Our car body plants swing frames of power clamps into a welding station, hold them there while the robots work, and swing them out again. Today air cylinders do this. They stop only at their ends, and we pay for their repairs. We need an electric single-axis pivot unit, driven by a servo motor, that can stop anywhere in its swing and fits the stands and frames we already have.

The frame must stay where it is when the power fails. Before anyone reaches into the station, a fitter must be able to block the pivot by hand in its rear position, with the payload still hanging on it. The frame's resting angle differs from station to station and is set by hand. Our own fitters must be able to change the motor and the output seals on the spot without opening the gearing, and the motor must have a standard IEC flange. The unit stands upright or lies on its side, among weld spatter.

| Need | Target or limit |
|---|---|
| Driving torque, from rest | 500 N m |
| Holding torque at standstill | 2,000 N m |
| Swing | 135° in 4 s, peak 67.5°/s |
| Payload | 100 kg, centred 0.5 m from the pivot |
| Free play at the output | at most 0.15° |
| Duty | up to 70%, at up to 40 °C |
| Frame angle | steps of 45° or finer |
| Width along the pivot | at most 270 mm |
| Depth below the pivot | at most 550 mm |
| Mass without frame | at most 55 kg |
| Supply | 400 V, three-phase |
| Stand | four M12 on 70 x 50 mm, two 10 mm dowels 70 mm apart |
| Frame | four M12 on 80 x 120 mm, two 12 mm dowels 120 mm apart |
| Volume | 300 a year |
| Manufacturing cost | about €4,500 |

**Design reasoning**

I start with the torque. The payload alone asks for 100 x 9.81 x 0.5 = 490 N m when it hangs level with the pivot. A swing of 135° in 4 s, half speeding up and half slowing down, peaks at 67.5°/s and accelerates at 0.59 rad/s². With 25 kg m² of payload inertia that adds 15 N m. The arms' own weight will add about as much again. The 2,000 N m holding case is four times the driving case, so it sizes the teeth, the bearings and the shaft.

**Where the motor can go**

A gearmotor in line with the pivot would be simplest, but a 2 kW brake servo is 269 mm long and the width limit is 270. So the motor hangs below and drives the pivot through a right angle. A worm gear does that in one mesh, and it can lock itself, which a bevel gear can't.

A worm alone isn't enough. At 32:1 and a starting efficiency of 0.34, 500 N m would need a 46 N m motor. I put a planetary stage between motor and worm, on the same axis, with a sun of 14 teeth and a fixed ring of 100. Its ratio is 1 + 100/14 = 8.14, so the whole is 260.6:1. The motor then runs at 67.5/6 x 260.6 = 2,930 rpm, just inside a 3,000 rpm servo, and I limit it to 6 N m.

The worm receives 6 x 8.14 x 0.97, less 1 N m of drag, which is 46.4 N m. Its lead angle is 4.76°. At a friction of 0.15 the mesh gives 34%, so the pivot gets 46.4 x 32 x 0.34, or 502 N m from rest. At 0.10 it gets 645 N m.

That is too little for a new mesh, because weight, arms and acceleration need about 520 N m. So the converter allows 7 N m for the first second of each start, and I order the motor with at least 10 N m of short-time torque. From rest the pivot then gets (7 x 8.14 x 0.97 - 1) / 46.4 x 502 = 587 N m. Once the mesh runs, its friction falls and 6 N m are enough.

**Holding with the power off**

With one start, the 4.76° lead stays below the friction angle of 6° to 9°, so the worm locks at rest. Two starts on the same diameter would give 9.5° and lose that. A moving, well-oiled mesh has less friction, so I don't rely on the worm to stop the load. The motor's 10 N m spring brake is worth 2,600 N m at the pivot by itself.

At 2,000 N m the wheel's 60 mm pitch radius puts 33 kN along the worm. Two steep taper rollers, back to back in a cartridge, take it, one for each direction; I estimate a static safety of 1.7. Pushed outward, the cartridge pulls on six M6 screws with 5.6 kN each. Pushed inward, the worm rests on its lock nut. Tightened with 36 N m, the nut clamps with about 10 kN, so it may bear 43 kN in all. Catalogues rate a KM5 nut, 7 mm long, at about 31.5 kN. I make ours 11 mm long, from 42CrMo4; by its length alone it carries 31.5 x 11 / 7 = 49 kN. A sealed needle bearing steadies the worm's upper end, which stands above the oil when the unit is upright.

The worm and its manganese bronze rim are bought as a matched pair. The rim is bolted and pinned to a flange on the output shaft. The screws' friction holds about 1,100 N m. Above that, four spring pins share the load, and they shear at 4 x 21.4 kN x 43 mm = 3,700 N m.

**Taking out the play**

The mesh has 0.08 mm of backlash, which is 0.08° at the pivot. That leaves little of the 0.15° for other joints, so I allow no spline. Shaft and wheel flange are one piece of 42CrMo4, turned and ground, with a 40 mm square at each end. Each arm has a loose clamp bar beside the square, and three set screws press it home. If one arm took all 2,000 N m, its square would see about 155 MPa in torsion.

The shaft runs in two 55 mm taper rollers in separate side carriers. Shims under the carriers' flanges set the preload and centre the wheel on the worm. The housing's side bores are 130 mm, so the 129 mm wheel passes through.

The arms are S355 plate, 25 mm thick at the hub and 10 mm at the saddle. Through the two outer pin holes, 2,000 N m shared by both arms gives about 100 MPa. The saddle sits between them on four fitted pins. Its holes are 45° apart, and spare holes in the arms give half steps.

**Weight, cost and process**

Housing, base plate, adapter and carriers come to about 9.5 kg in aluminium. In iron they would be about 25 kg, and the unit would pass 60 kg. At 300 a year a die-casting tool would weigh heavily on €4,500, so the housing is sand cast in A356 round one core, with 1.5° of draft and 2.5 mm of stock on machined faces. The stop block is sand cast too. Everything else we make is cut from bar, plate or sheet. Motor, worm set, coupling, bearings and seals are bought.

**Heat in a closed case**

The unit may lie down, so I give it no breather. At 70% duty I estimate 165 W of loss and 55 K of warming, so 95 °C on a 40 °C day. The trapped air then presses on the seals with about half a bar. I use FKM seals with pressure lips, each on its own ground land. Output bearing cups are fitted 0.08 mm tight, because aluminium outgrows steel by about that much over 90 mm and 75 K.

**Stop and lock**

The near hub ring carries a tail that meets an adjustable screw in a block on the housing's side pad. For maintenance a 12 mm ball lock pin goes through the tail into a steel bush in the block. The bush ends 1 mm from the arm's outer plane, where the tail begins, so the pin is sheared and hardly bent. The payload's 490 N m at 107 mm puts 4.6 kN on it, or 41 MPa.

**Building and repairing it**

The wheel and shaft go in from the side, then the carriers are shimmed. The worm is built into its cartridge with the planets and wound in from below like a screw. The ring gear, input cover with sun shaft, coupling, base plate, adapter and motor follow from below. The arms, saddle and stop parts come last.

To change the motor, a fitter puts in the lock pin, opens the brake by its hand release to relax the coupling, takes out four M8 screws and draws the motor off; the gear case stays closed. The coupling is clamped to the sun shaft, but on the motor's shaft and key it only slides. A clamp there would need its screw turned to a hole in the adapter, and a dead motor can't be jogged to it. At 7 N m the key bears on the steel hub with 23 MPa, and its play adds about 0.002° at the pivot. Before the new motor goes on, its shaft is greased and turned, with the brake held open, until the key faces the hub's keyway. The output seals pull outward once the oil is drained and the arms are off. Both cables end at M23 sockets on the motor, and none crosses the joint.

**Check against the brief**

- Driving torque: to be tested. I calculate 587 N m from rest at a friction of 0.15, before the drag of the output bearings and seals.
- Holding torque, also with the power off: to be tested. I estimate 150 MPa of shear in the bronze roots, against a yield of 270, and at most 43 kN on the worm's lock nut, against 49.
- Swing: the range is met at 135° in all frame settings but one. The motor's 3,000 rpm gives 69°/s, so the 4 s is met wherever the torque suffices.
- Payload: to be tested. Weight, arms and acceleration need about 520 N m. At the worst friction the unit gives 587 N m from rest, with the motor at 7 N m.
- Free play: missed by the sum, and to be tested. The worm mesh has 0.08° when cold, and about 0.03° more at 95 °C, because the aluminium housing moves worm and wheel apart. Under heavy load the saddle's pins can also shift in their holes, by 0.01 mm either way at 19 mm from their middle, which adds about 0.06° or more. That makes 0.17° against 0.15°, so the saddle's pins must be changed to fit their holes without play before release.
- Duty, temperature and weld spatter: to be tested.
- Lying on its side: not shown. The oil level is set with the motor down; whether it reaches the mesh and the worm's bearings in the other positions must be worked out.
- Frame angle: met, 22.5° steps where 45° would do, but only up to 45° to either side of the arms' line; further round, the saddle's plate would meet the arms. The last setting toward the housing also shortens the swing, because the plate then meets the housing's front. Does any station need the full 135° there? Then the arms must be longer, which costs torque.
- Width: met, 242 mm of 270, from the lock pin's knob to the far bolt heads.
- Depth below the pivot: met, 490 mm of 550.
- Mass: met, 46 kg of 55.
- Supply, stand, frame and motor flange: met. The converter takes 400 V three-phase. The stand's four M12 lie on 70 x 50 mm, with two 10 mm dowels 70 mm apart; the frame's four lie on 80 x 120 mm, with two 12 mm dowels 120 mm apart; the motor flange is FF115.
- Hand lock: met for the hanging payload, with 41 MPa of shear in a pin of hardened 1.4542, which bears 400 or more. I don't count on it for 2,000 N m.
- Seal change with the gearing closed: met, though the oil must be drained.
- Motor change with the gearing closed: met. The motor comes off at any angle, running or dead, while the lock pin holds the frame. Short of the rear end, a hoist must carry the frame first.
- Volume: sand casting and bar work suit 300 a year.
- Cost: not costed. Sand castings, parts cut from stock and a bought worm set serve it, but quotes for them and the motor must be summed against €4,500 before release.

Some trade-offs remain. The encoder sits on the motor, so it doesn't see play or wear in the gears. The hand release frees the motor but doesn't lower the arm, because the worm still holds it. The stop and lock work only at the rear end of the swing.

Not yet in the model that follows:

- Saddle pins that fit their holes without play.
- Waiting for the buyer: arm length.

design.py (build123d, millimetres) builds the pieces and their assembly, and ends with product, the parts list, where each made piece names the folder of its shop programs. Its other words: bodies: what moves as one, the first standing still; joins: how the copies of a body hold; joints: a tree, each at 0 in the pose drawn; holds_by: the pair that keeps a setting, or hand, or load; stops: copies that meet at the end of a range; couples: gears, screws, belts and cables; cables: drawn only; order: each copy with the way it comes from, and how far; show: about six seconds of the product at work; stands: false if it is held, hung or bolted down; mounted: what a wall, door or bench holds; yearly: how many are made in a year; spec: the ratings, loads, sizes and flows of such a product; drives: what moves each axis; tools: tool points with their payload; tolerances: datums, sizes and fits that matter, by piece. Part 1 of 4:

FILE: design.py
"""Electric pivot unit, 500 N m: brake servo motor, 8.14:1 planetary stage, 32:1 worm gear, two arms and a saddle."""

import functools
import math

from build123d import *


# Heights are measured from the pivot. x points to the nose, y along the pivot.
PIVOT_Z = 490
CENTRES = 82.5  # worm to pivot
SWING = 135
UP, DOWN = (Align.CENTER, Align.CENTER, Align.MIN), (Align.CENTER, Align.CENTER, Align.MAX)

# ---- Threads and screws
PITCH = {3: 0.5, 4: 0.7, 5: 0.8, 6: 1, 8: 1.25, 10: 1.5, 12: 1.75, 16: 2}
CORE = {3: 2.5, 5: 4.2, 6: 5, 8: 6.8, 10: 8.5, 12: 10.2, 16: 14}
CLEAR = {3: 3.4, 4: 4.5, 5: 5.5, 6: 6.6, 8: 9, 10: 11, 12: 13}
HEAD = {3: 5.5, 4: 7, 5: 8.5, 6: 10, 8: 13, 10: 16, 12: 18}
HEX_KEY = {3: 2.5, 4: 3, 5: 4, 6: 5, 8: 6, 10: 8, 12: 10}
COUNTERBORE = {5: 10, 6: 11, 8: 14, 12: 22}
DRILL_POINT = 140
LEAD_IN = 0.5  # chamfer of hole mouths, bores and spigots
TAP_RUN_OUT = 2  # pitches of drilled hole under a blind thread
PILOT_PLAY, PLATE_PLAY = 0.04, 0.1  # come off the spigots; the bellows coupling takes up what those in the base plate leave
SEAT_GRIP, BALL_SEAT_GRIP, CUP_GRIP, DOWEL_GRIP = 0.02, 0.01, 0.04, 0.03  # m6 and k5 seats in inner rings, R7 bores in aluminium, undersize reamers
KEY_W, SUN_KEY_W = 6, 5
KEY_SEAT, KEY_RISE = {5: 3, 6: 3.5}, {5: 2.3, 6: 2.8}  # DIN 6885, by the key's width: depth in the shaft and in the hub

# ---- Housing
HALF_WIDTH, PAD_Y = 53, 55  # cast side, machined side pad
REAR_X, FRONT_X, BOTTOM_Z = -42.5, 147.5, -160
CROWN_R, BOSS_R = 79.5, 77.5
NOSE_TOP, NOSE_TIP, NOSE_LIP_Z, NOSE_R = (116.5, 64.5), (159.5, -57), -67, 14
END_PAD_TOP = -71
EDGE_BEVEL = 6
DRAFT, CAST_STOCK, CAST_FILLET, ROOT_FILLET = 1.5, 2.5, 4, 3
GRID_NEAR, GRID_FAR, GRID_FIRST, GRID_PITCH = 89, 119, -7, 30  # side pads, mirrored about the diagonal
GRID_MID = (GRID_NEAR + GRID_FAR) / 2
GRID_ROWS = [GRID_FIRST + k * GRID_PITCH for k in range(3)]
PAD_RIM, PAD_CORNER_R = 11, 8
PAD_TAB = (3, 44)
RELIEF_W, RELIEF_DEPTH, RELIEF_R = 16, 1, 4
SIDE_M10 = [(x, -z) for x in (GRID_NEAR, GRID_FAR) for z in GRID_ROWS[::2]]
SIDE_M12 = [(x, -z) for x in GRID_ROWS[::2] for z in (GRID_NEAR, GRID_FAR)] + [(GRID_FAR, -GRID_NEAR), (GRID_FAR, -GRID_FAR)]
SIDE_DOWELS = [p for g in (GRID_NEAR, GRID_FAR) for p in ((g, -GRID_ROWS[1]), (GRID_ROWS[1], -g))] + [(GRID_MID, -GRID_MID)]
SIDE_M10_DEPTH, SIDE_M12_DEPTH = 13, 21
DOWEL_D, DOWEL_DEPTH = 10, 13
END_HOLE_Y, END_HOLE_Z, END_HOLE_PITCH, END_M12_DEPTH = 35, -114, 50, 19  # front and rear pads: 70 x 50, as on the pneumatic units
END_M12_FLOOR = END_M12_DEPTH + 1.5 * PITCH[12]  # flat, so that the front holes end short of the side pads' threads
END_M12 = [(s * END_HOLE_Y, END_HOLE_Z + t * END_HOLE_PITCH / 2) for s in (-1, 1) for t in (-1, 1)]
END_DOWELS = [(s * END_HOLE_Y, END_HOLE_Z) for s in (-1, 1)]
END_RELIEF = (40, 70, 5, 1.5)  # width, height, corner radius, depth
CHAMBER_R, CHAMBER_Y = 69, 23  # round the wheel
SIDE_BORE, SIDE_MOUTH = 130, 1.5  # passes the wheel; lead-in for the O-ring
TUNNEL_D, TUNNEL_TOP, THROAT_D, THROAT_TOP = 62, 33, 69, -41  # as cast, 4 or more clear of the worm and the cartridge's nose
OIL_ROOM_FLOOR, OIL_ROOM_FRONT, OIL_ROOM_R = -52, (138, 113), 8  # in the nose: its front at the floor and at the tunnel's top
SUMP_X, SUMP_D = -3, 50
NEEDLE_SEAT_D, NEEDLE_DRILL, NEEDLE_SEAT_TOP, NEEDLE_HOLE_TOP = 32 - CUP_GRIP, 31.5, 58, 60
CARTRIDGE_D, CARTRIDGE_BORE_TOP = 74, -64
FLANGE_RECESS_D, FLANGE_SEAT_Z = 97, -130
CARTRIDGE_CIRCLE, CARTRIDGE_M6_DEPTH, SMALL_MOUTH = 85.5, 15.5, 0.15
FRONT_SCREWS = [(119.5, s * 42.5) for s in (-1, 1)]
REAR_SCREWS = [(-17, s * 45.5) for s in (-1, 1)]
PLATE_M8_DEPTH = 15.5

# ---- Base plate and motor adapter
PLATE_L, PLATE_T, PLATE_CORNER = 210, 10, 2
PLATE_X = (REAR_X + FRONT_X) / 2
PLATE_SINK, LOW_SCREW = 5.5, (16, 5, 5)  # rear screws, DIN 7984 M8: length, height of the head, key
SUMP_RING, SUMP_GROOVE = (58, 3), (4.2, 2.3)  # O-ring bore and cord; groove width and depth
INPUT_BOSS_D = 50
ADAPTER_W, ADAPTER_H, ADAPTER_CORNER = 105, 51, 8
ADAPTER_SPIGOT, ADAPTER_BORE = (58, 2.5), 48
ADAPTER_SCREWS, ADAPTER_SINK = [(s * 30, t * 19) for s in (-1, 1) for t in (-1, 1)], 10
POCKET_X, POCKET_Y, POCKET_DEPTH, POCKET_R = 20, 30, 37, 8
WEEP_D, WEEP_DEPTH = 4, 13.5
TAG_HOLE = ((-23.5, -33.5), 3, 10)  # place, diameter, depth
MOTOR_PILOT, MOTOR_CIRCLE, MOTOR_M8_DEPTH = (95, 3), 115, 14  # flange FF115 of IEC 60072
ADAPTER_TOP = BOTTOM_Z - PLATE_T
MOTOR_FACE = ADAPTER_TOP - ADAPTER_H

# ---- Bought bearings and seals: bore, outside, width, then what draws their insides
OUTPUT_BEARING = dict(bore=55, od=90, t=23, b=23, cup=17.5, corner=1.5, roller=8.6, count=24, angle=15.17, lean=13.59, apex=-141.1, reach=156.3)  # 32011
WORM_BEARING = dict(bore=25, od=52, t=19.25, b=18, cup=15, corner=1, roller=6.4, count=16, angle=21.25, lean=18.25, apex=-48.3, reach=61.1)  # 32205 B, steep for thrust
WORM_NEEDLES = dict(bore=25, od=32, width=24, needle=2.5, count=26, wall=1, lip=3)  # HK2524-2RS; it stands above the oil, so it is sealed and greased
PLANET_NEEDLES = dict(bore=8, od=12, width=10, needle=1.5, count=15, wall=0.5)  # HK0810
SUN_BEARING, MOTOR_BEARING = (20, 42, 12), (20, 47, 14)  # 6004, 6204
OUTPUT_SEAL, INPUT_SEAL = (52, 72, 8), (18, 35, 7)  # on lands of their own, which the bearings pass without touching
SEAL_LEAD_IN = 30  # degrees, from a diameter that the lip passes freely, as in DIN 3760
SHAFT_CLIP, BORE_CLIP = (19, 1.3, 1.2), (44.5, 1.85, 1.75)  # DIN 471 20 and DIN 472 42: groove diameter, groove width, ring thickness
GROOVE_FOR_CORD = {2: (2.65, 1.6), 3: (4, 2.4)}  # O-ring grooves: width, depth

# ---- Output shaft, wheel and side carriers
CONE_Y, ARM_Y, SHAFT_Y = 22, 62.5, 90  # bearing shoulder, start of the square, end
SQUARE, SQUARE_ROUND, SQUARE_PLAY = 40, 48, 0.1
SHAFT_M10_DEPTH, SHAFT_CENTRE = 20, 2.5
MODULE, WHEEL_TEETH, WHEEL_W, WHEEL_D = 3.75, 32, 34, 129
WORM_PLAY, CROWNING, TIP_ROOM = 0.08, 0.03, 0.2 * MODULE  # backlash; relief at the ends of the wheel's teeth; room over the tips
PRESSURE_ANGLE = 20
WHEEL_PITCH_D = MODULE * WHEEL_TEETH
HUB_D, HUB_FLANGE_D, HUB_FLANGE_T = 70, 99, 10  # the wheel's seat is part of the shaft
HUB_FACE = WHEEL_W / 2 - HUB_FLANGE_T
RIM_CIRCLE, RIM_SINK = 86, 8.5
RIM_PIN = dict(d=8, length=20, wall=1.5, taper=1.8, slot=1)  # ISO 8752, in drilled holes
CARRIER_D, CARRIER_T, CARRIER_SPIGOT_L = 154, 6, 28.5
CARRIER_CIRCLE, CARRIER_M5_DEPTH, CARRIER_RING_Z = 141, 11.5, -7
CAGE_ROOM, CARRIER_LIP = (82, 4), (68, 1.5)  # diameter and depth: the free space that a 32011 asks for behind its cup; the seal's stop
OUTPUT_CUP_GRIP = 0.08  # the cups stay tight in the aluminium up to 95 C
SHIM_T, SHIM_PLAY = 0.61, 0.6  # under each carrier's flange; a pack picked to the measured gap, and drawn as one sheet
SHIM_SHEETS = (0.3, 0.38, 0.46, SHIM_T, 0.76, 0.91)  # one or two of these make each pack
COUNTERSINK_M5 = 11.4
PLUG_R, PLUG_D, PLUG_PITCH, PLUG_SEAT, PLUG_THREAD_DEPTH = 54, 10, 1, (15, 4.5), 15
LEVEL_TURN = 60  # the near carrier stands one hole round, so that its port is the oil's level, 22 above the mesh
CUP_Y, CARRIER_Y = CONE_Y + OUTPUT_BEARING["t"], PAD_Y + SHIM_T

# ---- Worm and its cartridge
WORM_PITCH_D = 2 * CENTRES - WHEEL_PITCH_D
WORM_D, WORM_ROOT_D = WORM_PITCH_D + 2 * MODULE, WORM_PITCH_D - 2 * (MODULE + TIP_ROOM)
WORM_LEAD = math.pi * MODULE  # 4.76 degrees: it locks itself at rest
WORM_HALF, WORM_NECK_D, WORM_TOP = 27, 34, 58.5
NEEDLE_Z = NEEDLE_SEAT_TOP - WORM_NEEDLES["width"] - 0.5
CONE_Z, CUP_COLLAR = -38, 5.5
UPPER_CUP_Z = CONE_Z - WORM_BEARING["t"]
LOWER_CUP_Z = UPPER_CUP_Z - CUP_COLLAR
WASHER_Z = LOWER_CUP_Z - WORM_BEARING["t"]
SPACER = (25.1, 30, CONE_Z - WASHER_Z - 2 * WORM_BEARING["b"])  # bore, outside, length: ground to the measured pair, so that the nut is torqued solid
SPACER_SPARE = 0.9  # on the blank's length, for the widest pair of bearings that ISO 492 allows, pressed in
TAB_WASHER = dict(od=42, body=32, t=1.25, tab=5, tabs=13, reach=23)  # MB5 of DIN 5406; reach: from its inner tab across the bore
NUT = dict(d=25, pitch=1.5, od=38, face=32, t=11, slot=(5, 2))  # as KM5 of DIN 981, but 11 long instead of 7
NUT_Z = WASHER_Z - TAB_WASHER["t"]
THREAD_RELIEF = (22.6, 2)
WORM_STUB_D, WORM_KEY_L = 20, 14
PLANET_CARRIER_TOP, PLANET_CARRIER_T, PLANET_CARRIER_D = -95, 17, 50
STAGE_Z = PLANET_CARRIER_TOP - PLANET_CARRIER_T  # the carrier's lower face
CARTRIDGE_TOP, CARTRIDGE_NOSE_D, CARTRIDGE_STEP, CARTRIDGE_RING_Z = -42, 61, -66, -76
CARTRIDGE_COLLAR_D, CARTRIDGE_ROOM_D = 45, 63
FLANGE_D, CARTRIDGE_FLANGE_T = 96, 10
RING_FACE_Z = FLANGE_SEAT_Z - CARTRIDGE_FLANGE_T

# ---- Planetary stage and coupling
STAGE_MODULE, SUN_TEETH, PLANET_TEETH, RING_TEETH, STAGE_PLAY = 0.6, 14, 43, 100, 0.04
STAGE_SHIFT = 0.3  # modules: outward on the sun, inward on planets and ring
STAGE_RATIO = 1 + RING_TEETH / SUN_TEETH
ORBIT_R = STAGE_MODULE * (SUN_TEETH + PLANET_TEETH) / 2
PLANET_W, PLANET_END_PLAY = 12, 0.3
PIN_SHANK, PIN_HEAD, PRESS = (7, 12), (15, 1.5), 0.025
PIN_GRIP = 0.04  # the pins hang from the carrier by this fit alone, and their load reverses
RING_D, RING_TOP, RING_TEETH_END, RING_FLANGE_T, RING_SEAL_Z = 68, -113, -125, 5, -135
RING_CLEAR_D = 61.5  # below the teeth: the broach passes right through, and the input cover centres here
COVER_FACE_Z = RING_FACE_Z - RING_FLANGE_T
INPUT_TOP, INPUT_RING_Z, INPUT_FLANGE_T, INPUT_BOTTOM = -134, -140, 6, -164
INPUT_LIP_D, INPUT_LIP_H, INPUT_NECK_D = 36, 3, 30  # under the bearing's outer ring; behind the seal
SUN_BEARING_TOP, SUN_COLLAR, CLIP_LAND = -139, (24, 1.5), 1.7
SUN_TOP, SUN_W, SUN_NECK_D, SUN_NECK_R = -112.5, 11, 7, 1  # the neck is long enough for the hob to run out, and lets the sun centre itself
MOTOR_SHAFT, MOTOR_KEY_L, SUN_STUB_D, SUN_KEY_L, STUB_PLAY = (19, 40), 32, 15, 10, 0.02
COUPLING_TOP, COUPLING_L, COUPLING_D, COUPLING_HUB = -166, 44, 40, 13
BELLOWS, SLIT_W, CLAMP_SEAT, HEAD_NOTCH = (27, 31, 38, 6), 1, 6, 7.4  # the bellows: bore, root, crest, folds
SUN_END = COUPLING_TOP - COUPLING_HUB
CLAMP_OFFSET, CLAMP_Z = 13.5, COUPLING_TOP - COUPLING_HUB / 2  # the screw in the sun shaft's hub; the motor's hub has none

# ---- Arms, hub rings and saddle
ARM_ANGLE, ARM_L, ARM_T, ARM_W, ARM_HUB_D = 135, 170, 25, 98, 155
WAIST_W, WAIST_R, WAIST_BLEND = 88, 25, 15
BLADE_T, BLADE_START, BLADE_FILLET, BLADE_END = 10, 105, 4.76, (130, 56.5)  # the end's centre along the arm, and its radius
OPENING_R = 3.5
BAR_T, BAR_L, BAR_PLAY = 13, 63, 0.5
SET_SCREW_PITCH, SET_SCREW_L, SET_SCREW_SPOT = 21, 40, 12
HUB_CIRCLE, COVER_HOLE_R = 125, 37.5
DISC_T, DISC_BORE, DISC_HOLES = 10, 90, 12
HUB_BOLT_HEAD, HUB_BOLT_L = (16, 6.4), 30
FIT_BOLT, FIT_BOLT_SEAT = (11, 14.5, 32), 6  # DIN 609 M10, which locate the stop disc: shank, its length, whole length; depth of its seat in the arm
FIT_BOLT_HOLE = FIT_BOLT[0] + 0.03  # oversize reamer: any four of the disc's holes go over the arm's seats
TAIL_X, TAIL_R, TAIL_FILLET = 26, 13, 8
TAIL = (TAIL_X, -GRID_MID)
BUSH_D, BUSH_GRIP, BUSH_COLLAR, LOCK_PIN_D = 16, 0.04, (20, 10), 12
SADDLE_FACE, SADDLE_T, SADDLE_W, SADDLE_H = 52.5, 20, 180, 150
CHEEK_T, CHEEK_R = 13, 53.5
CHEEK_Y = ARM_Y + (ARM_T - BLADE_T) / 2  # outer face
SADDLE_GROOVE = (30, 5)
SADDLE_M12 = [(s * 40, t * 60) for s in (-1, 1) for t in (-1, 1)]
SADDLE_BLIND_M12, SADDLE_M12_DEPTH = [(s * 62.5, z) for s in (-1, 1) for z in (-60, -30, 30, 60)], 14.5
SADDLE_DOWELS, SADDLE_DOWEL_D = [(0, -60), (0, 60)], 12
SETTING_R, SETTING_STEP, FIT_D, FIT_SEAT = 38, 45, 12, (20, 4)
FIT_HEAD_D, FIT_SOCKET, FIT_M6_DEPTH, FIT_WASHER = 19, (8, 3), 15, (6.4, 17, 3)
FIT_SHANK_D, FIT_SHANK_L = FIT_D - 0.01, CHEEK_T - FIT_SEAT[1] + BLADE_T - 0.5

# ---- Stop and lock
BLOCK_BASE_T, TOWER_H, TOWER_W, TOWER_R = 20, 57, 49, 8
BLOCK_DRAFT, BLOCK_STOCK, DECK_R, TOWER_CHAMFER = 1, 2, 2, 0.8
LOCK_BOSS_D, LOCK_BOSS_X, LOCK_BOSS_H = 36, 24, 24.5  # round the bush, thickest where the pin pushes, and low enough for the stop screw's head to pass
BLOCK_BUSH_D, BLOCK_BUSH_HEAD_D, BLOCK_BUSH_BORE = 20, 23, 12.3  # the bore takes up the errors of place between disc and block
BLOCK_BUSH_GRIP = 0.06  # it stays tight in the aluminium when the unit is hot
LOCK_GAP = 1  # the bush reaches this near to the tail, so that the pin is sheared and not bent
BLOCK_SCREW, BLOCK_SEAT = (GRID_ROWS[2], -GRID_NEAR), 8
BLOCK_DOWELS, BLOCK_DOWEL_L, DIAMOND_SHANK = [(GRID_MID, -GRID_MID), (GRID_ROWS[1], -GRID_NEAR)], 24, 6
TOWER_SCREWS = [(GRID_FAR, -GRID_NEAR), (GRID_FAR, -GRID_FAR)]
TOWER_PIN_HOLES = [(GRID_NEAR, -GRID_NEAR), (GRID_NEAR, -GRID_FAR)]
STOP_H, STOP_D, STOP_AF, STOP_HEAD_T, STOP_L, STOP_RUN_OUT, STOP_THREAD_DEPTH = 40, 16, 24, 8.5, 60, 4, 32  # STOP_H: its axis above the pad
NUT_SEAT_X, NUT_SEAT_D, STOP_NUT_T, STOP_MOUTH_D = 82, 30, 14.8, 18
LOCK_PIN_L, LOCK_PIN_GRIP, LOCK_BALL_D, BALLS_OVER, BALL_ROOM_D = 51, 40, 4.6, 14.5, 15.5
LOCKED_SPARE, PARKED_SPARE = 1.5, 0.6  # of the pin's grip, so that its balls come free on the longest stack
KNOB_D, KNOB_T, KNOB_BODY, KNOB_NECK = 25, 8, (21, 14), (17, 4)
PLUNGER, PLUNGER_HEAD = (6, 8), (9, 3)  # the button is captive in the pin
TAB_T, TAB_L, TAB_R, TAB_EYE_D = 1.52, 13, (6, 3), 2.6
LANYARD_D, LANYARD_TURN_X, CRIMP, CRIMP_GAP = 2, 176, (3.6, 6), 5

# ---- Bought brake motor; heights from its flange face
MOTOR_W, MOTOR_FLAT, MOTOR_FLANGE_T = 112, 75, 9
MOTOR_COVE = (31.5, 6.5)  # corner and radius; deep enough for a straight key on the flange screws
NECK_D, NECK_RIB, NECK_END, NECK_BLEND, SHOULDER_R = 76, 29, -29.5, 2, 1
STATOR_TOP, STATOR_END, SHIELD_END, BRAKE_SEAM, BRAKE_END, MOTOR_END = -43, -115, -155.5, -185, -206, -269
FLUTES, FLUTE_R, FLUTE_DEPTH = (14, 20.5, 27), 2.4, 1
SEAM = (0.6, 0.4)  # width and depth of the joints between the motor's parts
FRONT_PANEL, LIFTING_HOLE = (34, 49, -88.5, 0.4), (8, 8, -142)  # width, height, middle, depth; diameter, depth, height
TIE_BOLTS, TIE_BOLT_L = [(-50, s * 31.5) for s in (-1, 1)], 16  # only their ends are drawn
DUCT_X, DUCT_END, DUCT_W, DUCT_ROOM = 62, -236, 72, (48, 59, 60)  # the room inside: from x, to x, width
STATOR_D, ROTOR_D, AIR_GAP, WINDING_H = 92, 56, 0.5, 10
MOTOR_BEARINGS_Z = (-18, -153)
BRAKE_D, BRAKE_DISC_T, ARMATURE_T, BRAKE_GAP, MAGNET_END = 88, 6, 7, 0.3, -201
ENCODER_D, ENCODER_H, ENCODER_SHAFT_D = 58, 36, 10
COVER_W, COVER_FLAT, COVER_NOSE, COVER_WALL = 84, 58, 54.5, 3
COVER_LOBES, COVER_LOBE_R, COVER_BLEND, COVER_STEP, COVER_SCREW_L = (-18, 22), 7, 12, 1, 12
SOCKET_Y, SOCKET_Z, SOCKET_FLANGE, SOCKET_SCREWS = 20, -140, (28, 3), 22.6
SOCKET_D, SOCKET_REACH, SOCKET_DROP, SOCKET_THREAD = 26, 26.5, 26, (23, 13)  # M23 x 1
SOCKET_SWIVEL, SOCKET_SHOULDER, SOCKET_FLAT = 10, 8, (-9, 6, 0.8)  # the seam it turns at; top of the barrel; spanner flats: middle, height, depth
EARTH_SCREW = (38, -24)
LUGS_X, LUG_W, LUG_END = (-17.5, 12), 5, -215
YOKE_TOP, YOKE_H, YOKE_T, YOKE_START, YOKE_STEP = -210, 14, 6.5, -24.5, 38
YOKE_ARM_Y, YOKE_KNEE, YOKE_BAR = 43, 70.5, (73.5, 83, -233, -244)  # the bar: from x, to x, top, bottom
YOKE_PAD, YOKE_RIB = (11, 0.8), (11, 7, 3)  # at the stud: width, rise; in the bend: along x, along y, thickness
ROD_D, ROD_L, RELEASE_ANGLE = 8, 90, 4
STUD_Y = MOTOR_W / 2 - YOKE_T / 2 - 0.5
ROD_Z = (YOKE_BAR[2] + YOKE_BAR[3]) / 2


# ======== Shared features
def polar(radius, angle):
    return radius * math.cos(math.radians(angle)), radius * math.sin(math.radians(angle))


def bolt_circle(diameter, count, start=0):
    return [polar(diameter / 2, start + 360 * k / count) for k in range(count)]


def broken(steps):
    """A turned contour of (diameter, z) corners; a third number chamfers that corner."""
    points = []
    for k, (d, z, *size) in enumerate(steps):
        if not size:
            points.append((d, z))
            continue
        for other in (steps[k - 1], steps[(k + 1) % len(steps)]):
            run = math.hypot((other[0] - d) / 2, other[1] - z)
            points.append((d + (other[0] - d) * size[0] / run, z + (other[1] - z) * size[0] / run))
    return points


def section(steps):
    """Half the section of a turned piece, to be revolved about z."""
    return Face(Wire.make_polygon([(d / 2, 0, z) for d, z in broken(steps)]))


def ring_groove(d, z, cord, inside=False):
    """The corners of an O-ring groove in an outside diameter or a bore, with z rising."""
    width, depth = GROOVE_FOR_CORD[cord]
    floor = d + 2 * depth if inside else d - 2 * depth
    return [(d, z - width / 2), (floor, z - width / 2), (floor, z + width / 2), (d, z + width / 2)]


def point_length(d):
    return d / 2 / math.tan(math.radians(DRILL_POINT / 2))


def drill_depth(size, depth):
    return depth + TAP_RUN_OUT * PITCH[size]


def ream_drill(d):
    return round(d - 0.2, 1)


def revolved(steps):
    return Solid.revolve(section(steps), 360, Axis.Z)


def tapped(size, depth, mouth=LEAD_IN, floor=None):
    """A blind thread below z = 0, with its core hole and the drill's point, or a flat floor at that depth."""
    core, end = CORE[size], floor or drill_depth(size, depth)
    return revolved([(0, 0), (size + 2 * mouth, 0), (size, -mouth), (size, -depth), (core, -depth), (core, -end), (0, -(floor or end + point_length(core)))])


def reamed(d, depth):
    """A blind H7 dowel hole below z = 0."""
    drill = ream_drill(d)
    return revolved([(0, 0), (d + 2 * LEAD_IN, 0), (d, -LEAD_IN), (d, -depth), (drill, -depth), (drill, -depth - 1), (0, -depth - 1 - point_length(drill))])


def drilled(d, depth):
    return revolved([(0, 0), (d, 0), (d, -depth), (0, -depth - point_length(d))])


def through(d, length, top=LEAD_IN, bottom=LEAD_IN):
    """A through hole from z = 0 down, with chamfered mouths."""
    upper = [(d + 2 * top, 0), (d, -top)] if top else [(d, 0)]
    lower = [(d, bottom - length), (d + 2 * bottom, -length)] if bottom else [(d, -length)]
    return revolved([(0, 0), *upper, *lower, (0, -length)])


def flank(module, teeth, inner, outer, play, shift):
    """Points of one involute flank from radius inner to outer: (radius, degrees from the tooth's middle)."""
    pressure, pitch_r = math.radians(PRESSURE_ANGLE), module * teeth / 2
    base = pitch_r * math.cos(pressure)
    involute = lambda r: math.tan(a := math.acos(min(base / r, 1))) - a
    half = (math.pi / 2 + 2 * shift * math.tan(pressure)) / teeth - play / (2 * pitch_r) + involute(pitch_r)
    start = max(inner, base)
    radii = [start + (outer - start) * (k / 4) ** 1.4 for k in range(5)]
    return [(r, math.degrees(half - involute(r))) for r in ([inner] if inner < base else []) + radii]


def toothed(points, teeth):
    """The face of a wheel with those flanks, one tooth on +x."""
    edges, step = [], 360 / teeth
    (root, gap), tip = points[0], points[-1][0]
    for k in range(teeth):
        rise = [polar(r, k * step - a) for r, a in points]
        fall = [polar(r, k * step + a) for r, a in reversed(points)]
        edges += [Edge.make_spline([Vector(p) for p in rise]), Edge.make_three_point_arc(rise[-1], polar(tip, k * step), fall[0]),
                  Edge.make_spline([Vector(p) for p in fall]), Edge.make_three_point_arc(fall[-1], polar(root, (k + 0.5) * step), polar(root, (k + 1) * step - gap))]
    return Face(Wire(edges))


def gear(module, teeth, play, shift):
    middle = module * (teeth / 2 + shift)
    return toothed(flank(module, teeth, middle - 1.25 * module, middle + module + 0.1, play, shift), teeth)


def inner_teeth(module, teeth, play, shift):
    """The section of the broach that cuts inner teeth."""
    middle = module * (teeth / 2 + shift)
    return toothed(flank(module, teeth, middle - module - 0.1, middle + 1.25 * module, -play, shift), teeth)


def keyseat(shaft_d, z, width=KEY_W):
    """The plane of a keyseat's floor, on the shaft's -x side."""
    return Plane((KEY_SEAT[width] - shaft_d / 2, 0, z), x_dir=(0, 0, 1), z_dir=(-1, 0, 0))


def lead_in_length(land, start):
    return (land - start) / 2 / math.tan(math.radians(SEAL_LEAD_IN))


def side_plane(side, y):
    """A plane at a side of the housing, looking outward."""
    return Plane((0, side * y, 0), x_dir=(1, 0, 0), z_dir=(0, side, 0))


def on_side(side, points):
    return [Location(side_plane(side, PAD_Y)) * Pos(x, -side * z) for x, z in points]


CARRIER_SCREWS = bolt_circle(CARRIER_CIRCLE, 6)
CARTRIDGE_SCREWS = bolt_circle(CARTRIDGE_CIRCLE, 6, 30)
MOTOR_SCREWS = bolt_circle(MOTOR_CIRCLE, 4, 45)
RIM_PINS = bolt_circle(RIM_CIRCLE, 4)
RIM_SCREWS = bolt_circle(RIM_CIRCLE, 4, 30) + bolt_circle(RIM_CIRCLE, 4, 60)
PLANET_ANGLES = (0, 120, 240)
HUB_BOLTS = bolt_circle(HUB_CIRCLE, 4, 45)
DISC_BOLT_HOLES = bolt_circle(HUB_CIRCLE, DISC_HOLES, 15)
COVER_HOLES = bolt_circle(2 * COVER_HOLE_R, 2, 90)
SADDLE_AT = polar(ARM_L, ARM_ANGLE)
CHEEK_HOLES = [(0, 0)] + [polar(SETTING_R, k * SETTING_STEP) for k in range(-2, 3)]
BLADE_HOLES = [SADDLE_AT] + [(SADDLE_AT[0] + x, SADDLE_AT[1] + y) for x, y in (polar(SETTING_R, ARM_ANGLE + 180 + k * SETTING_STEP) for k in (0, -1.5, 1.5))]
SIDE_RELIEFS = [((GRID_MID, -47), RELIEF_W, 96), ((47, -GRID_MID), 96, RELIEF_W)]  # middle, width, height


# ======== Housing
def housing_outline():
    """The casting seen along the pivot, at the parting."""
    rear, front, bottom = REAR_X - CAST_STOCK, FRONT_X + CAST_STOCK, BOTTOM_Z - CAST_STOCK
    lean = math.degrees(math.atan2(NOSE_TOP[1], NOSE_TOP[0]) + math.acos(CROWN_R / math.hypot(*NOSE_TOP)))
    shoulder = (rear - 1, -math.sqrt(CROWN_R**2 - (rear - 1) ** 2))
    with BuildSketch() as outline:
        with BuildLine():
            Polyline(shoulder, (rear - 1, bottom - 1), (front + 1, bottom - 1), (front + 1, END_PAD_TOP + 1), (NOSE_TIP[0], NOSE_LIP_Z), NOSE_TIP, NOSE_TOP, polar(CROWN_R, lean))
            ThreePointArc(polar(CROWN_R, lean), (-CROWN_R, 0), shoulder)
        make_face()
        fillet(outline.vertices().sort_by_distance(NOSE_TOP)[0], NOSE_R)
        fillet(outline.vertices().sort_by_distance(shoulder)[0], CAST_FILLET)
        fillet(outline.vertices().sort_by_distance((front, END_PAD_TOP))[0], ROOT_FILLET)
    return outline.sketch.face()


def side_pad_outline():
    near, far, first, last = GRID_NEAR - PAD_RIM, GRID_FAR + PAD_RIM, GRID_FIRST - PAD_RIM, GRID_ROWS[1] + 2
    with BuildSketch() as pad:
        Polygon((0, -first), (far, -first), (far, -far), (PAD_TAB[1], -far), (PAD_TAB[1], BOTTOM_Z - 1), (PAD_TAB[0], BOTTOM_Z - 1), (PAD_TAB[0], -far), (first, -far), (first, 0), align=None)
        Polygon((last, -last), (near, -last), (near, -near), (last, -near), align=None, mode=Mode.SUBTRACT)
        Circle(BOSS_R)
        fillet([pad.vertices().sort_by_distance(p)[0] for p in ((far, -first), (far, -far), (first, -far))], PAD_CORNER_R)
    return pad.sketch.face()


def root_fillet(boss, base, draft=0):
    """The fillet round a boss where it rises from a flat face, as far as that face goes."""
    size = 4 * base.bounding_box().diagonal
    with BuildPart() as blend:
        with Locations(Plane(base)):
            Box(size, size, size, align=DOWN)
        add(boss)
        fillet(blend.edges(Select.NEW), ROOT_FILLET)
        extrude(base, amount=ROOT_FILLET + 1, taper=draft, mode=Mode.INTERSECT)
    return blend.part


@functools.cache
def housing_body():
    """The outside of the casting, with its machining stock. The mould parts at y = 0."""
    wall = HALF_WIDTH - EDGE_BEVEL
    lean = wall * math.tan(math.radians(DRAFT))
    bevelled = Plane.XZ.offset(wall - 1).location * Pos(0, END_PAD_TOP)
    with BuildPart() as body:
        extrude(Plane.XZ * housing_outline(), amount=HALF_WIDTH, taper=DRAFT)
        with BuildPart(mode=Mode.PRIVATE) as bevel:  # along crown and nose
            with Locations(bevelled):
                Box(4 * FRONT_X, 2 * FRONT_X, 2 * EDGE_BEVEL, align=(Align.CENTER, Align.MIN, Align.MIN))
            add(nose_bevel(wall, lean), mode=Mode.SUBTRACT)
        add(bevel.part, mode=Mode.SUBTRACT)
        fillet(body.edges().filter_by(lambda e: e.center().Y < 1 - wall and abs((e @ 0).Y - (e @ 1).Y) < 0.1 and e.center().Z > NOSE_LIP_Z + 1 and max((e @ 0).X, (e @ 1).X) > 0), CAST_FILLET)
        side = body.faces().sort_by(Axis.Y)[0]
        pad = extrude(Plane.XZ.offset(wall - 2) * side_pad_outline(), amount=PAD_Y + CAST_STOCK - wall + 2, taper=DRAFT)
        add(body.part.fuse(root_fillet(pad, side), tol=0.001), mode=Mode.REPLACE)
        mirror(about=Plane.XZ)
    return body.part


def nose_bevel(wall, lean):
    """What stays inside the bevel of crown and nose."""
    out = 2 - lean
    corner = Vector(NOSE_TOP)
    lean_angle = math.degrees(math.atan2(corner.Y, corner.X) + math.acos(CROWN_R / corner.length))
    low = (NOSE_TIP[0], END_PAD_TOP - 4 * EDGE_BEVEL)
    with BuildSketch() as outline:
        with BuildLine():
            Polyline((-CROWN_R, 0), (-CROWN_R, low[1]), low, NOSE_TIP, NOSE_TOP, polar(CROWN_R, lean_angle))
            ThreePointArc(polar(CROWN_R, lean_angle), polar(CROWN_R, 135), (-CROWN_R, 0))
        make_face()
        fillet(outline.vertices().sort_by_distance(NOSE_TOP)[0], NOSE_R)
        offset(amount=out, kind=Kind.INTERSECTION)
    return Solid.extrude_taper(Plane.XZ.offset(wall - 2) * outline.sketch.face(), (0, -EDGE_BEVEL - 3, 0), 45)


def oil_room():
    with BuildPart() as room:
        with BuildSketch(Plane.XZ):
            Polygon((0, OIL_ROOM_FLOOR), (OIL_ROOM_FRONT[0], OIL_ROOM_FLOOR), (OIL_ROOM_FRONT[1], TUNNEL_TOP - 1), (0, TUNNEL_TOP - 1), align=None)
        extrude(amount=CHAMBER_Y - 1, both=True)
        fillet(room.edges(), OIL_ROOM_R)
    return room.part


@functools.cache
def housing_core(prints=0):
    """The room inside the casting; prints runs its openings on into the mould."""
    side, bottom = PAD_Y + CAST_STOCK + 1 + prints, BOTTOM_Z - CAST_STOCK - 2 - prints
    opening, recess = SIDE_BORE - 2 * CAST_STOCK, FLANGE_RECESS_D - 2 * CAST_STOCK
    step = CHAMBER_R - opening / 2
    with BuildPart() as core:
        with Locations(Plane.XZ):
            add(revolved([(0, -side), (opening, -side), (opening, -CHAMBER_Y - step), (2 * CHAMBER_R, -CHAMBER_Y), (2 * CHAMBER_R, CHAMBER_Y), (opening, CHAMBER_Y + step), (opening, side), (0, side)]))
        with Locations((CENTRES, 0, 0)):
            add(revolved([(0, bottom), (recess, bottom), (recess, FLANGE_SEAT_Z - CAST_STOCK, ROOT_FILLET), (THROAT_D, FLANGE_SEAT_Z - CAST_STOCK, 2), (THROAT_D, THROAT_TOP),
                          (TUNNEL_D, THROAT_TOP + (THROAT_D - TUNNEL_D) / 2), (TUNNEL_D, TUNNEL_TOP, CAST_FILLET), (0, TUNNEL_TOP)]))
        add(oil_room())
        with Locations((SUMP_X, 0, bottom)):
            Cylinder(SUMP_D / 2, -bottom - CHAMBER_R / 2, align=UP)
    return core.part


def make_housing():
    big = 2 * FRONT_X
    with BuildPart() as housing:
        add(housing_body())
        add(housing_core(), mode=Mode.SUBTRACT)
        split(bisect_by=Plane.XY.offset(BOTTOM_Z))
        for x, way in ((FRONT_X, 1), (REAR_X, -1)):  # mounting pads
            pad = Plane((x, 0, 0), x_dir=(0, way, 0), z_dir=(way, 0, 0))
            with BuildSketch(pad):
                with Locations((0, END_PAD_TOP)):
                    Rectangle(big, big, align=(Align.CENTER, Align.MAX))
            extrude(amount=4 * CAST_STOCK, mode=Mode.SUBTRACT)
            with BuildSketch(pad):
                with Locations((0, END_HOLE_Z)):
                    RectangleRounded(*END_RELIEF[:3])
            extrude(amount=-END_RELIEF[3], mode=Mode.SUBTRACT)
            with Locations(*[pad.location * Pos(*p) for p in END_M12]):
                add(tapped(12, END_M12_DEPTH, 1, END_M12_FLOOR), mode=Mode.SUBTRACT)
            with Locations(*[pad.location * Pos(*p) for p in END_DOWELS]):
                add(reamed(DOWEL_D, DOWEL_DEPTH), mode=Mode.SUBTRACT)
        for side in (-1, 1):  # side pads and the carriers' seats
            split(bisect_by=side_plane(side, PAD_Y), keep=Keep.BOTTOM)
            with Locations(side_plane(side, PAD_Y)):
                add(through(SIDE_BORE, PAD_Y, SIDE_MOUTH, 0), mode=Mode.SUBTRACT)
            with BuildSketch(side_plane(side, PAD_Y)):
                for (x, z), width, height in SIDE_RELIEFS:
                    with Locations((x, -side * z)):
                        RectangleRounded(width, height, RELIEF_R)
            extrude(amount=-RELIEF_DEPTH, mode=Mode.SUBTRACT)
            for points, hole in ((SIDE_M10, tapped(10, SIDE_M10_DEPTH)), (SIDE_M12, tapped(12, SIDE_M12_DEPTH)), (SIDE_DOWELS, reamed(DOWEL_D, DOWEL_DEPTH)), (CARRIER_SCREWS, tapped(5, CARRIER_M5_DEPTH))):
                with Locations(*on_side(side, points)):
                    add(hole, mode=Mode.SUBTRACT)
        with Locations((CENTRES, 0, 0)):  # the worm's bores, in one line
            add(revolved([(0, BOTTOM_Z), (FLANGE_RECESS_D, BOTTOM_Z), (FLANGE_RECESS_D, FLANGE_SEAT_Z), (CARTRIDGE_D, FLANGE_SEAT_Z, 1), (CARTRIDGE_D, CARTRIDGE_BORE_TOP), (NEEDLE_SEAT_D, CARTRIDGE_BORE_TOP),
                          (NEEDLE_SEAT_D, NEEDLE_SEAT_TOP), (NEEDLE_DRILL, NEEDLE_SEAT_TOP), (NEEDLE_DRILL, NEEDLE_HOLE_TOP), (0, NEEDLE_HOLE_TOP)]), mode=Mode.SUBTRACT)
        with Locations(*[Pos(CENTRES + x, y, FLANGE_SEAT_Z) * Rot(180, 0, 0) for x, y in CARTRIDGE_SCREWS]):
            add(tapped(6, CARTRIDGE_M6_DEPTH, SMALL_MOUTH), mode=Mode.SUBTRACT)
        with Locations(*[Pos(x, y, BOTTOM_Z) * Rot(180, 0, 0) for x, y in FRONT_SCREWS + REAR_SCREWS]):
            add(tapped(8, PLATE_M8_DEPTH), mode=Mode.SUBTRACT)
    return housing.part


def base_plate_outline():
    with BuildSketch() as outline:
        with Locations((PLATE_X, 0)):
            Rectangle(PLATE_L, 2 * PAD_Y)
        chamfer(outline.vertices(), PLATE_CORNER)
    return outline.sketch.face()


SUMP_GROOVE_R = SUMP_RING[0] / 2 + SUMP_RING[1] - SUMP_GROOVE[0] / 2  # the ring lies against the outer wall
PLATE_RECESS = ADAPTER_SPIGOT[1] + 0.5


def make_base_plate():
    """Its top lies at z = 0, under the pivot."""
    with BuildPart() as plate:
        extrude(base_plate_outline(), amount=PLATE_T, dir=(0, 0, -1))
        with Locations((CENTRES, 0, 0)):
            add(revolved([(0, 0), (INPUT_BOSS_D + 2 * LEAD_IN, 0), (INPUT_BOSS_D, -LEAD_IN), (INPUT_BOSS_D, PLATE_RECESS - PLATE_T), (ADAPTER_SPIGOT[0], PLATE_RECESS - PLATE_T),
                          (ADAPTER_SPIGOT[0], LEAD_IN - PLATE_T), (ADAPTER_SPIGOT[0] + 2 * LEAD_IN, -PLATE_T), (0, -PLATE_T)]), mode=Mode.SUBTRACT)
            with Locations(*ADAPTER_SCREWS):
                add(through(6, PLATE_T, LEAD_IN, 0), mode=Mode.SUBTRACT)
        with Locations(*FRONT_SCREWS, *REAR_SCREWS):
            add(through(CLEAR[8], PLATE_T, 0, 0), mode=Mode.SUBTRACT)
        with Locations(*[(x, y, -PLATE_T) for x, y in REAR_SCREWS]):
            Cylinder(COUNTERBORE[8] / 2, PLATE_SINK, align=UP, mode=Mode.SUBTRACT)
        with BuildSketch():
            with Locations((SUMP_X, 0)):
                Circle(SUMP_GROOVE_R + SUMP_GROOVE[0] / 2)
                Circle(SUMP_GROOVE_R - SUMP_GROOVE[0] / 2, mode=Mode.SUBTRACT)
        extrude(amount=-SUMP_GROOVE[1], mode=Mode.SUBTRACT)
    return plate.part


def flange_outline():
    with BuildSketch() as outline:
        Rectangle(ADAPTER_W, ADAPTER_W)
        chamfer(outline.vertices(), ADAPTER_CORNER)
    return outline.sketch.face()


def adapter_pockets():
    """Room for the heads of the base plate's front screws."""
    with BuildSketch() as pockets:
        with Locations(*[(POCKET_X + ADAPTER_W / 2, s * (POCKET_Y + ADAPTER_W / 2)) for s in (-1, 1)]):
            RectangleRounded(ADAPTER_W, ADAPTER_W, POCKET_R)
    return pockets.sketch


MOTOR_RECESS = MOTOR_PILOT[1] + 0.5


def make_motor_adapter():
    """Its top lies at z = 0, on the worm's axis."""
    half, (spigot, rise) = ADAPTER_W / 2, ADAPTER_SPIGOT
    with BuildPart() as adapter:
        extrude(flange_outline(), amount=ADAPTER_H, dir=(0, 0, -1))
        revolve(section([(0, 0), (spigot - PLATE_PLAY, 0), (spigot - PLATE_PLAY, rise, LEAD_IN), (0, rise)]))
        extrude(adapter_pockets(), amount=POCKET_DEPTH, dir=(0, 0, -1), mode=Mode.SUBTRACT)
        add(revolved([(0, rise), (ADAPTER_BORE, rise), (ADAPTER_BORE, MOTOR_RECESS - ADAPTER_H), (MOTOR_PILOT[0], MOTOR_RECESS - ADAPTER_H), (MOTOR_PILOT[0], LEAD_IN - ADAPTER_H),
                      (MOTOR_PILOT[0] + 2 * LEAD_IN, -ADAPTER_H), (0, -ADAPTER_H)]), mode=Mode.SUBTRACT)
        with Locations(*ADAPTER_SCREWS):
            add(through(CLEAR[6], ADAPTER_H, 0, 0), mode=Mode.SUBTRACT)
        with Locations(*[(x, y, -ADAPTER_H) for x, y in ADAPTER_SCREWS]):
            Cylinder(COUNTERBORE[6] / 2, ADAPTER_SINK, align=UP, mode=Mode.SUBTRACT)
        for x, y in MOTOR_SCREWS:  # through into the pockets, blind at the rear
            with Locations(Pos(x, y, -ADAPTER_H) * Rot(180, 0, 0)):
                add(through(8, ADAPTER_H - POCKET_DEPTH, LEAD_IN, 0) if x > 0 else tapped(8, MOTOR_M8_DEPTH), mode=Mode.SUBTRACT)
        with Locations(Plane.XZ.offset(half), Plane.YZ.offset(half)):
            with Locations((0, -WEEP_DEPTH)):
                add(through(WEEP_D, half, 0, 0), mode=Mode.SUBTRACT)
        with Locations(Plane.YZ.offset(half)):
            with Locations(TAG_HOLE[0]):
                add(drilled(*TAG_HOLE[1:]), mode=Mode.SUBTRACT)
    return adapter.part


# ======== Output shaft, wheel and carriers
CARRIER_SHOULDER = CUP_Y - CARRIER_Y
CARRIER_LIP_Z = CARRIER_SHOULDER + CAGE_ROOM[1]
CARRIER_SEAL_SEAT = CARRIER_LIP_Z + CARRIER_LIP[1]
CARRIER_SPIGOT_D = SIDE_BORE - 2 * PILOT_PLAY  # its seat is milled, not bored
OUTPUT_CUP_SEAT = OUTPUT_BEARING["od"] - OUTPUT_CUP_GRIP
CARRIER = [(OUTPUT_CUP_SEAT, -CARRIER_SPIGOT_L, LEAD_IN), (CARRIER_SPIGOT_D, -CARRIER_SPIGOT_L, 1), *ring_groove(CARRIER_SPIGOT_D, CARRIER_RING_Z, 3), (CARRIER_SPIGOT_D, 0), (CARRIER_D, 0, 0.3),
           (CARRIER_D, CARRIER_T, 0.3), (OUTPUT_SEAL[1], CARRIER_T, 0.8), (OUTPUT_SEAL[1], CARRIER_SEAL_SEAT), (CARRIER_LIP[0], CARRIER_SEAL_SEAT), (CARRIER_LIP[0], CARRIER_LIP_Z),
           (CAGE_ROOM[0], CARRIER_LIP_Z), (CAGE_ROOM[0], CARRIER_SHOULDER), (OUTPUT_CUP_SEAT, CARRIER_SHOULDER)]


def make_bearing_carrier():
    """z points outward; the flange's underside lies at z = 0."""
    with BuildPart() as carrier:
        revolve(section(CARRIER))
        with Locations(*[(x, y, CARRIER_T) for x, y in CARRIER_SCREWS]):
            add(through(CLEAR[5], CARRIER_T, (COUNTERSINK_M5 - CLEAR[5]) / 2, 0), mode=Mode.SUBTRACT)
        with Locations((0, PLUG_R, CARRIER_T)):  # oil port: fills to its level on one side, drains on the other
            for d, depth in (PLUG_SEAT, (PLUG_D, PLUG_THREAD_DEPTH), (PLUG_D - PLUG_PITCH, CARRIER_T + CARRIER_SPIGOT_L)):
                Cylinder(d / 2, depth, align=DOWN, mode=Mode.SUBTRACT)
    return carrier.part


def preload_shim_outline():
    with BuildSketch() as outline:
        Circle(CARRIER_D / 2)
        Circle((SIDE_BORE + SHIM_PLAY) / 2, mode=Mode.SUBTRACT)
        with Locations(*CARRIER_SCREWS):
            Circle((CLEAR[5] + SHIM_PLAY) / 2, mode=Mode.SUBTRACT)
    return outline.sketch.face()


def make_preload_shim():
    """It sets the output bearings' preload and centres the wheel on the worm"""
    with BuildPart() as shim:
        extrude(preload_shim_outline(), amount=SHIM_T, dir=(0, 0, 1))
    return shim.part


JOURNAL_D, LAND_D, RIM_SEAT_D = OUTPUT_BEARING["bore"] + SEAT_GRIP, OUTPUT_SEAL[0], HUB_D - PILOT_PLAY
LAND_START, LAND_END = CUP_Y + lead_in_length(JOURNAL_D, LAND_D), ARM_Y - lead_in_length(LAND_D, SQUARE_ROUND)
SHAFT_END = [(JOURNAL_D, CONE_Y), (JOURNAL_D, CUP_Y), (LAND_D, LAND_START), (LAND_D, LAND_END), (SQUARE_ROUND, ARM_Y), (SQUARE_ROUND, SHAFT_Y, 1), (0, SHAFT_Y)]
SHAFT_HUB = [(RIM_SEAT_D, -CONE_Y, 1), (RIM_SEAT_D, HUB_FACE), (HUB_FLANGE_D, HUB_FACE, LEAD_IN), (HUB_FLANGE_D, WHEEL_W / 2, LEAD_IN), (HUB_D, WHEEL_W / 2), (HUB_D, CONE_Y, 1)]
SHAFT = [(d, -z, *c) for d, z, *c in reversed(SHAFT_END)] + SHAFT_HUB + SHAFT_END

def make_output_shaft():
    """One piece with the wheel's flange, so that nothing has play between the teeth and the arms."""
    with BuildPart() as shaft:
        revolve(section(SHAFT))
        for points, d in ((RIM_SCREWS, 8), (RIM_PINS, RIM_PIN["d"])):
            with Locations(*[(x, y, WHEEL_W / 2) for x, y in points]):
                add(through(d, HUB_FLANGE_T, 0, 0), mode=Mode.SUBTRACT)
        for end in (Plane.XY, Plane.XY.rotated((180, 0, 0))):
            with BuildSketch(end.offset(ARM_Y)):
                Circle(HUB_D / 2)
                Rectangle(SQUARE - SQUARE_PLAY, SQUARE - SQUARE_PLAY, mode=Mode.SUBTRACT)
            extrude(amount=SHAFT_Y - ARM_Y, mode=Mode.SUBTRACT)
            with Locations(end.offset(SHAFT_Y)):
                add(tapped(10, SHAFT_M10_DEPTH, SHAFT_CENTRE), mode=Mode.SUBTRACT)
    return shaft.part


# ======== Bought: matched worm set
RIM = [(HUB_D, -WHEEL_W / 2, LEAD_IN), (WHEEL_D, -WHEEL_W / 2, 1), (WHEEL_D, WHEEL_W / 2, 1), (HUB_FLANGE_D + 0.5, WHEEL_W / 2, LEAD_IN), (HUB_FLANGE_D + 0.5, HUB_FACE), (HUB_D, HUB_FACE, 1)]
HOB_R = WORM_D / 2 + TIP_ROOM


def thread_half(radius):
    """Half the thickness of the worm's thread along its axis, without backlash."""
    return WORM_LEAD / 4 - (radius - WORM_PITCH_D / 2) * math.tan(math.radians(PRESSURE_ANGLE))


def gap_flank(radius, z, side, steps=100):
    """A point of the wheel's flank: the furthest that a hob of the worm's shape reaches while the two roll together."""
    mesh = math.acos(min(1, (CENTRES - math.sqrt(HOB_R**2 - z**2)) / radius))

    def reach(turn):
        across = CENTRES - radius * math.cos(turn)
        along = WORM_LEAD * math.atan2(z, across) / math.tau + side * (thread_half(math.hypot(across, z)) + CROWNING * (2 * z / WHEEL_W) ** 2)
        return side * (turn - (radius * math.sin(turn) - along) / (WHEEL_PITCH_D / 2))

    return Vector(*polar(radius, side * math.degrees(max(reach(mesh * k / steps) for k in range(-steps, steps + 1)))), z)


def gap_section(z):
    """One tooth gap, on +x, at z from the wheel's middle."""
    root, out = CENTRES - math.sqrt(HOB_R**2 - z**2), WHEEL_D / 2 + 0.5
    radii = [root + (out - root) * (k / 8) ** 1.5 for k in range(9)]
    low, high = ([gap_flank(r, z, side) for r in radii] for side in (-1, 1))
    return Face(Wire([Edge.make_spline(low), Edge.make_line(low[-1], high[-1]), Edge.make_spline(high[::-1]), Edge.make_line(high[0], low[0])]))


def make_worm_wheel():
    """The throat wraps the worm, so the flanks meet along lines. A tooth stands on +x."""
    with BuildPart() as gap:
        loft([gap_section((WHEEL_W / 2 + 0.5) * k / 4) for k in range(-4, 5)])
    with BuildPart() as wheel:
        revolve(section(RIM))
        Torus(CENTRES, WORM_PITCH_D / 2 - MODULE, rotation=(0, 0, 180 / WHEEL_TEETH), mode=Mode.SUBTRACT)
        with PolarLocations(0, WHEEL_TEETH, 180 / WHEEL_TEETH):
            add(gap.part, mode=Mode.SUBTRACT)
        with Locations(*[Pos(x, y, -WHEEL_W / 2) * Rot(180, 0, 0) for x, y in RIM_SCREWS]):
            Cylinder(COUNTERBORE[8] / 2, RIM_SINK, align=DOWN, mode=Mode.SUBTRACT)
            Cylinder(CLEAR[8] / 2, WHEEL_W, align=DOWN, mode=Mode.SUBTRACT)
        with Locations(*[Pos(x, y, -WHEEL_W / 2) * Rot(180, 0, 0) for x, y in RIM_PINS]):
            add(through(RIM_PIN["d"], WHEEL_W / 2 + HUB_FACE, LEAD_IN, 0), mode=Mode.SUBTRACT)
    return wheel.part


WORM_BOTTOM = STAGE_Z + 0.5
WORM_KEY_Z = (PLANET_CARRIER_TOP + WORM_BOTTOM) / 2
RELIEF_Z = WASHER_Z - THREAD_RELIEF[1] / 2
WORM_SEAT_D = WORM_BEARING["bore"] + SEAT_GRIP
WORM = [(0, WORM_BOTTOM), (WORM_STUB_D + PRESS, WORM_BOTTOM, LEAD_IN), (WORM_STUB_D + PRESS, PLANET_CARRIER_TOP), (NUT["d"], PLANET_CARRIER_TOP, LEAD_IN), (NUT["d"], RELIEF_Z), (THREAD_RELIEF[0], RELIEF_Z),
        (THREAD_RELIEF[0], RELIEF_Z + THREAD_RELIEF[1]), (WORM_SEAT_D, RELIEF_Z + THREAD_RELIEF[1]), (WORM_SEAT_D, CONE_Z), (WORM_NECK_D, CONE_Z, LEAD_IN),
        (WORM_NECK_D, -WORM_HALF), (WORM_D, -WORM_HALF, 2.5), (WORM_D, WORM_HALF, 2.5), (WORM_NEEDLES["bore"], WORM_HALF), (WORM_NEEDLES["bore"], WORM_TOP, 1), (0, WORM_TOP)]
CENTRE_HOLE = 3  # depth of the 90 degree centres in the worm's ends
TAB_X = TAB_WASHER["reach"] - NUT["d"] / 2


def make_worm():
    """One start, right hand; z = 0 is the middle of the mesh, where the groove faces -x."""
    root, out = WORM_ROOT_D / 2, WORM_D / 2 + 0.3
    half = lambda radius: (WORM_LEAD + WORM_PLAY) / 2 - thread_half(radius)
    gap = Face(Wire.make_polygon([(root, 0, -half(root)), (out, 0, -half(out)), (out, 0, half(out)), (root, 0, half(root))]))
    turn = Solid.sweep(gap, Edge.make_helix(WORM_LEAD, WORM_LEAD, root), is_frenet=True)
    with BuildPart() as worm:
        revolve(section(WORM))
        for k in range(-4, 3):
            with Locations((0, 0, (k + 0.5) * WORM_LEAD)):
                add(turn, mode=Mode.SUBTRACT)
        with BuildSketch(keyseat(WORM_STUB_D, WORM_KEY_Z)):
            SlotOverall(WORM_KEY_L, KEY_W)
        extrude(amount=KEY_W, mode=Mode.SUBTRACT)
        with Locations((TAB_X - 0.2, 0, PLANET_CARRIER_TOP)):  # slot for the washer's inner tab
            Box(NUT["d"], TAB_WASHER["tab"] + 0.2, RELIEF_Z + THREAD_RELIEF[1] - PLANET_CARRIER_TOP, align=(Align.MIN, Align.CENTER, Align.MIN), mode=Mode.SUBTRACT)
        with Locations(Pos(0, 0, WORM_TOP), Pos(0, 0, WORM_BOTTOM) * Rot(180, 0, 0)):
            Cone(0, CENTRE_HOLE, CENTRE_HOLE, align=DOWN, mode=Mode.SUBTRACT)
    return worm.part


# ======== Cartridge and planetary stage
CONE_SPACER = [(SPACER[0], 0, 0.3), (SPACER[1], 0, 0.3), (SPACER[1], SPACER[2], 0.3), (SPACER[0], SPACER[2], 0.3)]


def make_cone_spacer():
    with BuildPart() as spacer:
        revolve(section(CONE_SPACER))
    return spacer.part


def shifted(steps, origin):
    return [(d, z - origin, *c) for d, z, *c in steps]


CARTRIDGE_FIT_D, WORM_CUP_SEAT = CARTRIDGE_D - PILOT_PLAY, WORM_BEARING["od"] - CUP_GRIP
CARTRIDGE = shifted([(RING_D, RING_FACE_Z, 1), (FLANGE_D, RING_FACE_Z, LEAD_IN), (FLANGE_D, FLANGE_SEAT_Z, LEAD_IN), (CARTRIDGE_FIT_D, FLANGE_SEAT_Z), *ring_groove(CARTRIDGE_FIT_D, CARTRIDGE_RING_Z, 3),
                     (CARTRIDGE_FIT_D, CARTRIDGE_STEP, 1), (CARTRIDGE_NOSE_D, CARTRIDGE_STEP), (CARTRIDGE_NOSE_D, CARTRIDGE_TOP, 1), (WORM_CUP_SEAT, CARTRIDGE_TOP, LEAD_IN), (WORM_CUP_SEAT, UPPER_CUP_Z),
                     (CARTRIDGE_COLLAR_D, UPPER_CUP_Z), (CARTRIDGE_COLLAR_D, LOWER_CUP_Z), (WORM_CUP_SEAT, LOWER_CUP_Z), (WORM_CUP_SEAT, WASHER_Z + 2, 1), (CARTRIDGE_ROOM_D, WASHER_Z + 2),
                     (CARTRIDGE_ROOM_D, RING_TOP + 1), (RING_D, RING_TOP + 1), *reversed(ring_groove(RING_D, RING_SEAL_Z, 2, inside=True))], RING_FACE_Z)


def make_worm_cartridge():
    """Its lower face lies at z = 0."""
    with BuildPart() as cartridge:
        revolve(section(CARTRIDGE))
        with Locations(*CARTRIDGE_SCREWS):
            Cylinder(CLEAR[6] / 2, CARTRIDGE_FLANGE_T, align=UP, mode=Mode.SUBTRACT)
    return cartridge.part


PLANET_CARRIER = [(WORM_STUB_D, 0, LEAD_IN), (PLANET_CARRIER_D, 0, LEAD_IN), (PLANET_CARRIER_D, PLANET_CARRIER_T, LEAD_IN), (WORM_STUB_D, PLANET_CARRIER_T, LEAD_IN)]


def make_planet_carrier():
    with BuildPart() as carrier:
        revolve(section(PLANET_CARRIER))
        Box(WORM_STUB_D / 2 + KEY_RISE[KEY_W], KEY_W, PLANET_CARRIER_T, align=(Align.MAX, Align.CENTER, Align.MIN), mode=Mode.SUBTRACT)
        with Locations(*[Pos(*polar(ORBIT_R, a)) * Rot(180, 0, 0) for a in PLANET_ANGLES]):
            add(through(PIN_SHANK[0], PLANET_CARRIER_T, 0.3, 0), mode=Mode.SUBTRACT)
    return carrier.part


PIN_JOURNAL_L = PLANET_W + 2 * PLANET_END_PLAY
PLANET_PIN = [(0, -PIN_JOURNAL_L - PIN_HEAD[1]), (PIN_HEAD[0], -PIN_JOURNAL_L - PIN_HEAD[1], 0.3), (PIN_HEAD[0], -PIN_JOURNAL_L), (PLANET_NEEDLES["bore"], -PIN_JOURNAL_L), (PLANET_NEEDLES["bore"], 0),
              (PIN_SHANK[0] + PIN_GRIP, 0), (PIN_SHANK[0] + PIN_GRIP, PIN_SHANK[1], LEAD_IN), (0, PIN_SHANK[1])]


def make_planet_pin():
    """Its shoulder lies at z = 0."""
    with BuildPart() as pin:
        revolve(section(PLANET_PIN))
    return pin.part


PLANET_D = STAGE_MODULE * (PLANET_TEETH + 2 - 2 * STAGE_SHIFT)
PLANET_BORE = PLANET_NEEDLES["od"] - PRESS
PLANET = [(PLANET_BORE, 0, LEAD_IN), (PLANET_D, 0, LEAD_IN), (PLANET_D, PLANET_W, LEAD_IN), (PLANET_BORE, PLANET_W, LEAD_IN)]


def make_planet_gear():
    with BuildPart() as planet:
        revolve(section(PLANET))
        extrude(gear(STAGE_MODULE, PLANET_TEETH, STAGE_PLAY, -STAGE_SHIFT), amount=2 * PLANET_W, both=True, mode=Mode.INTERSECT)
    return planet.part


RING_BORE = STAGE_MODULE * (RING_TEETH - 2 - 2 * STAGE_SHIFT)
RING_FIT_D = RING_D - PILOT_PLAY
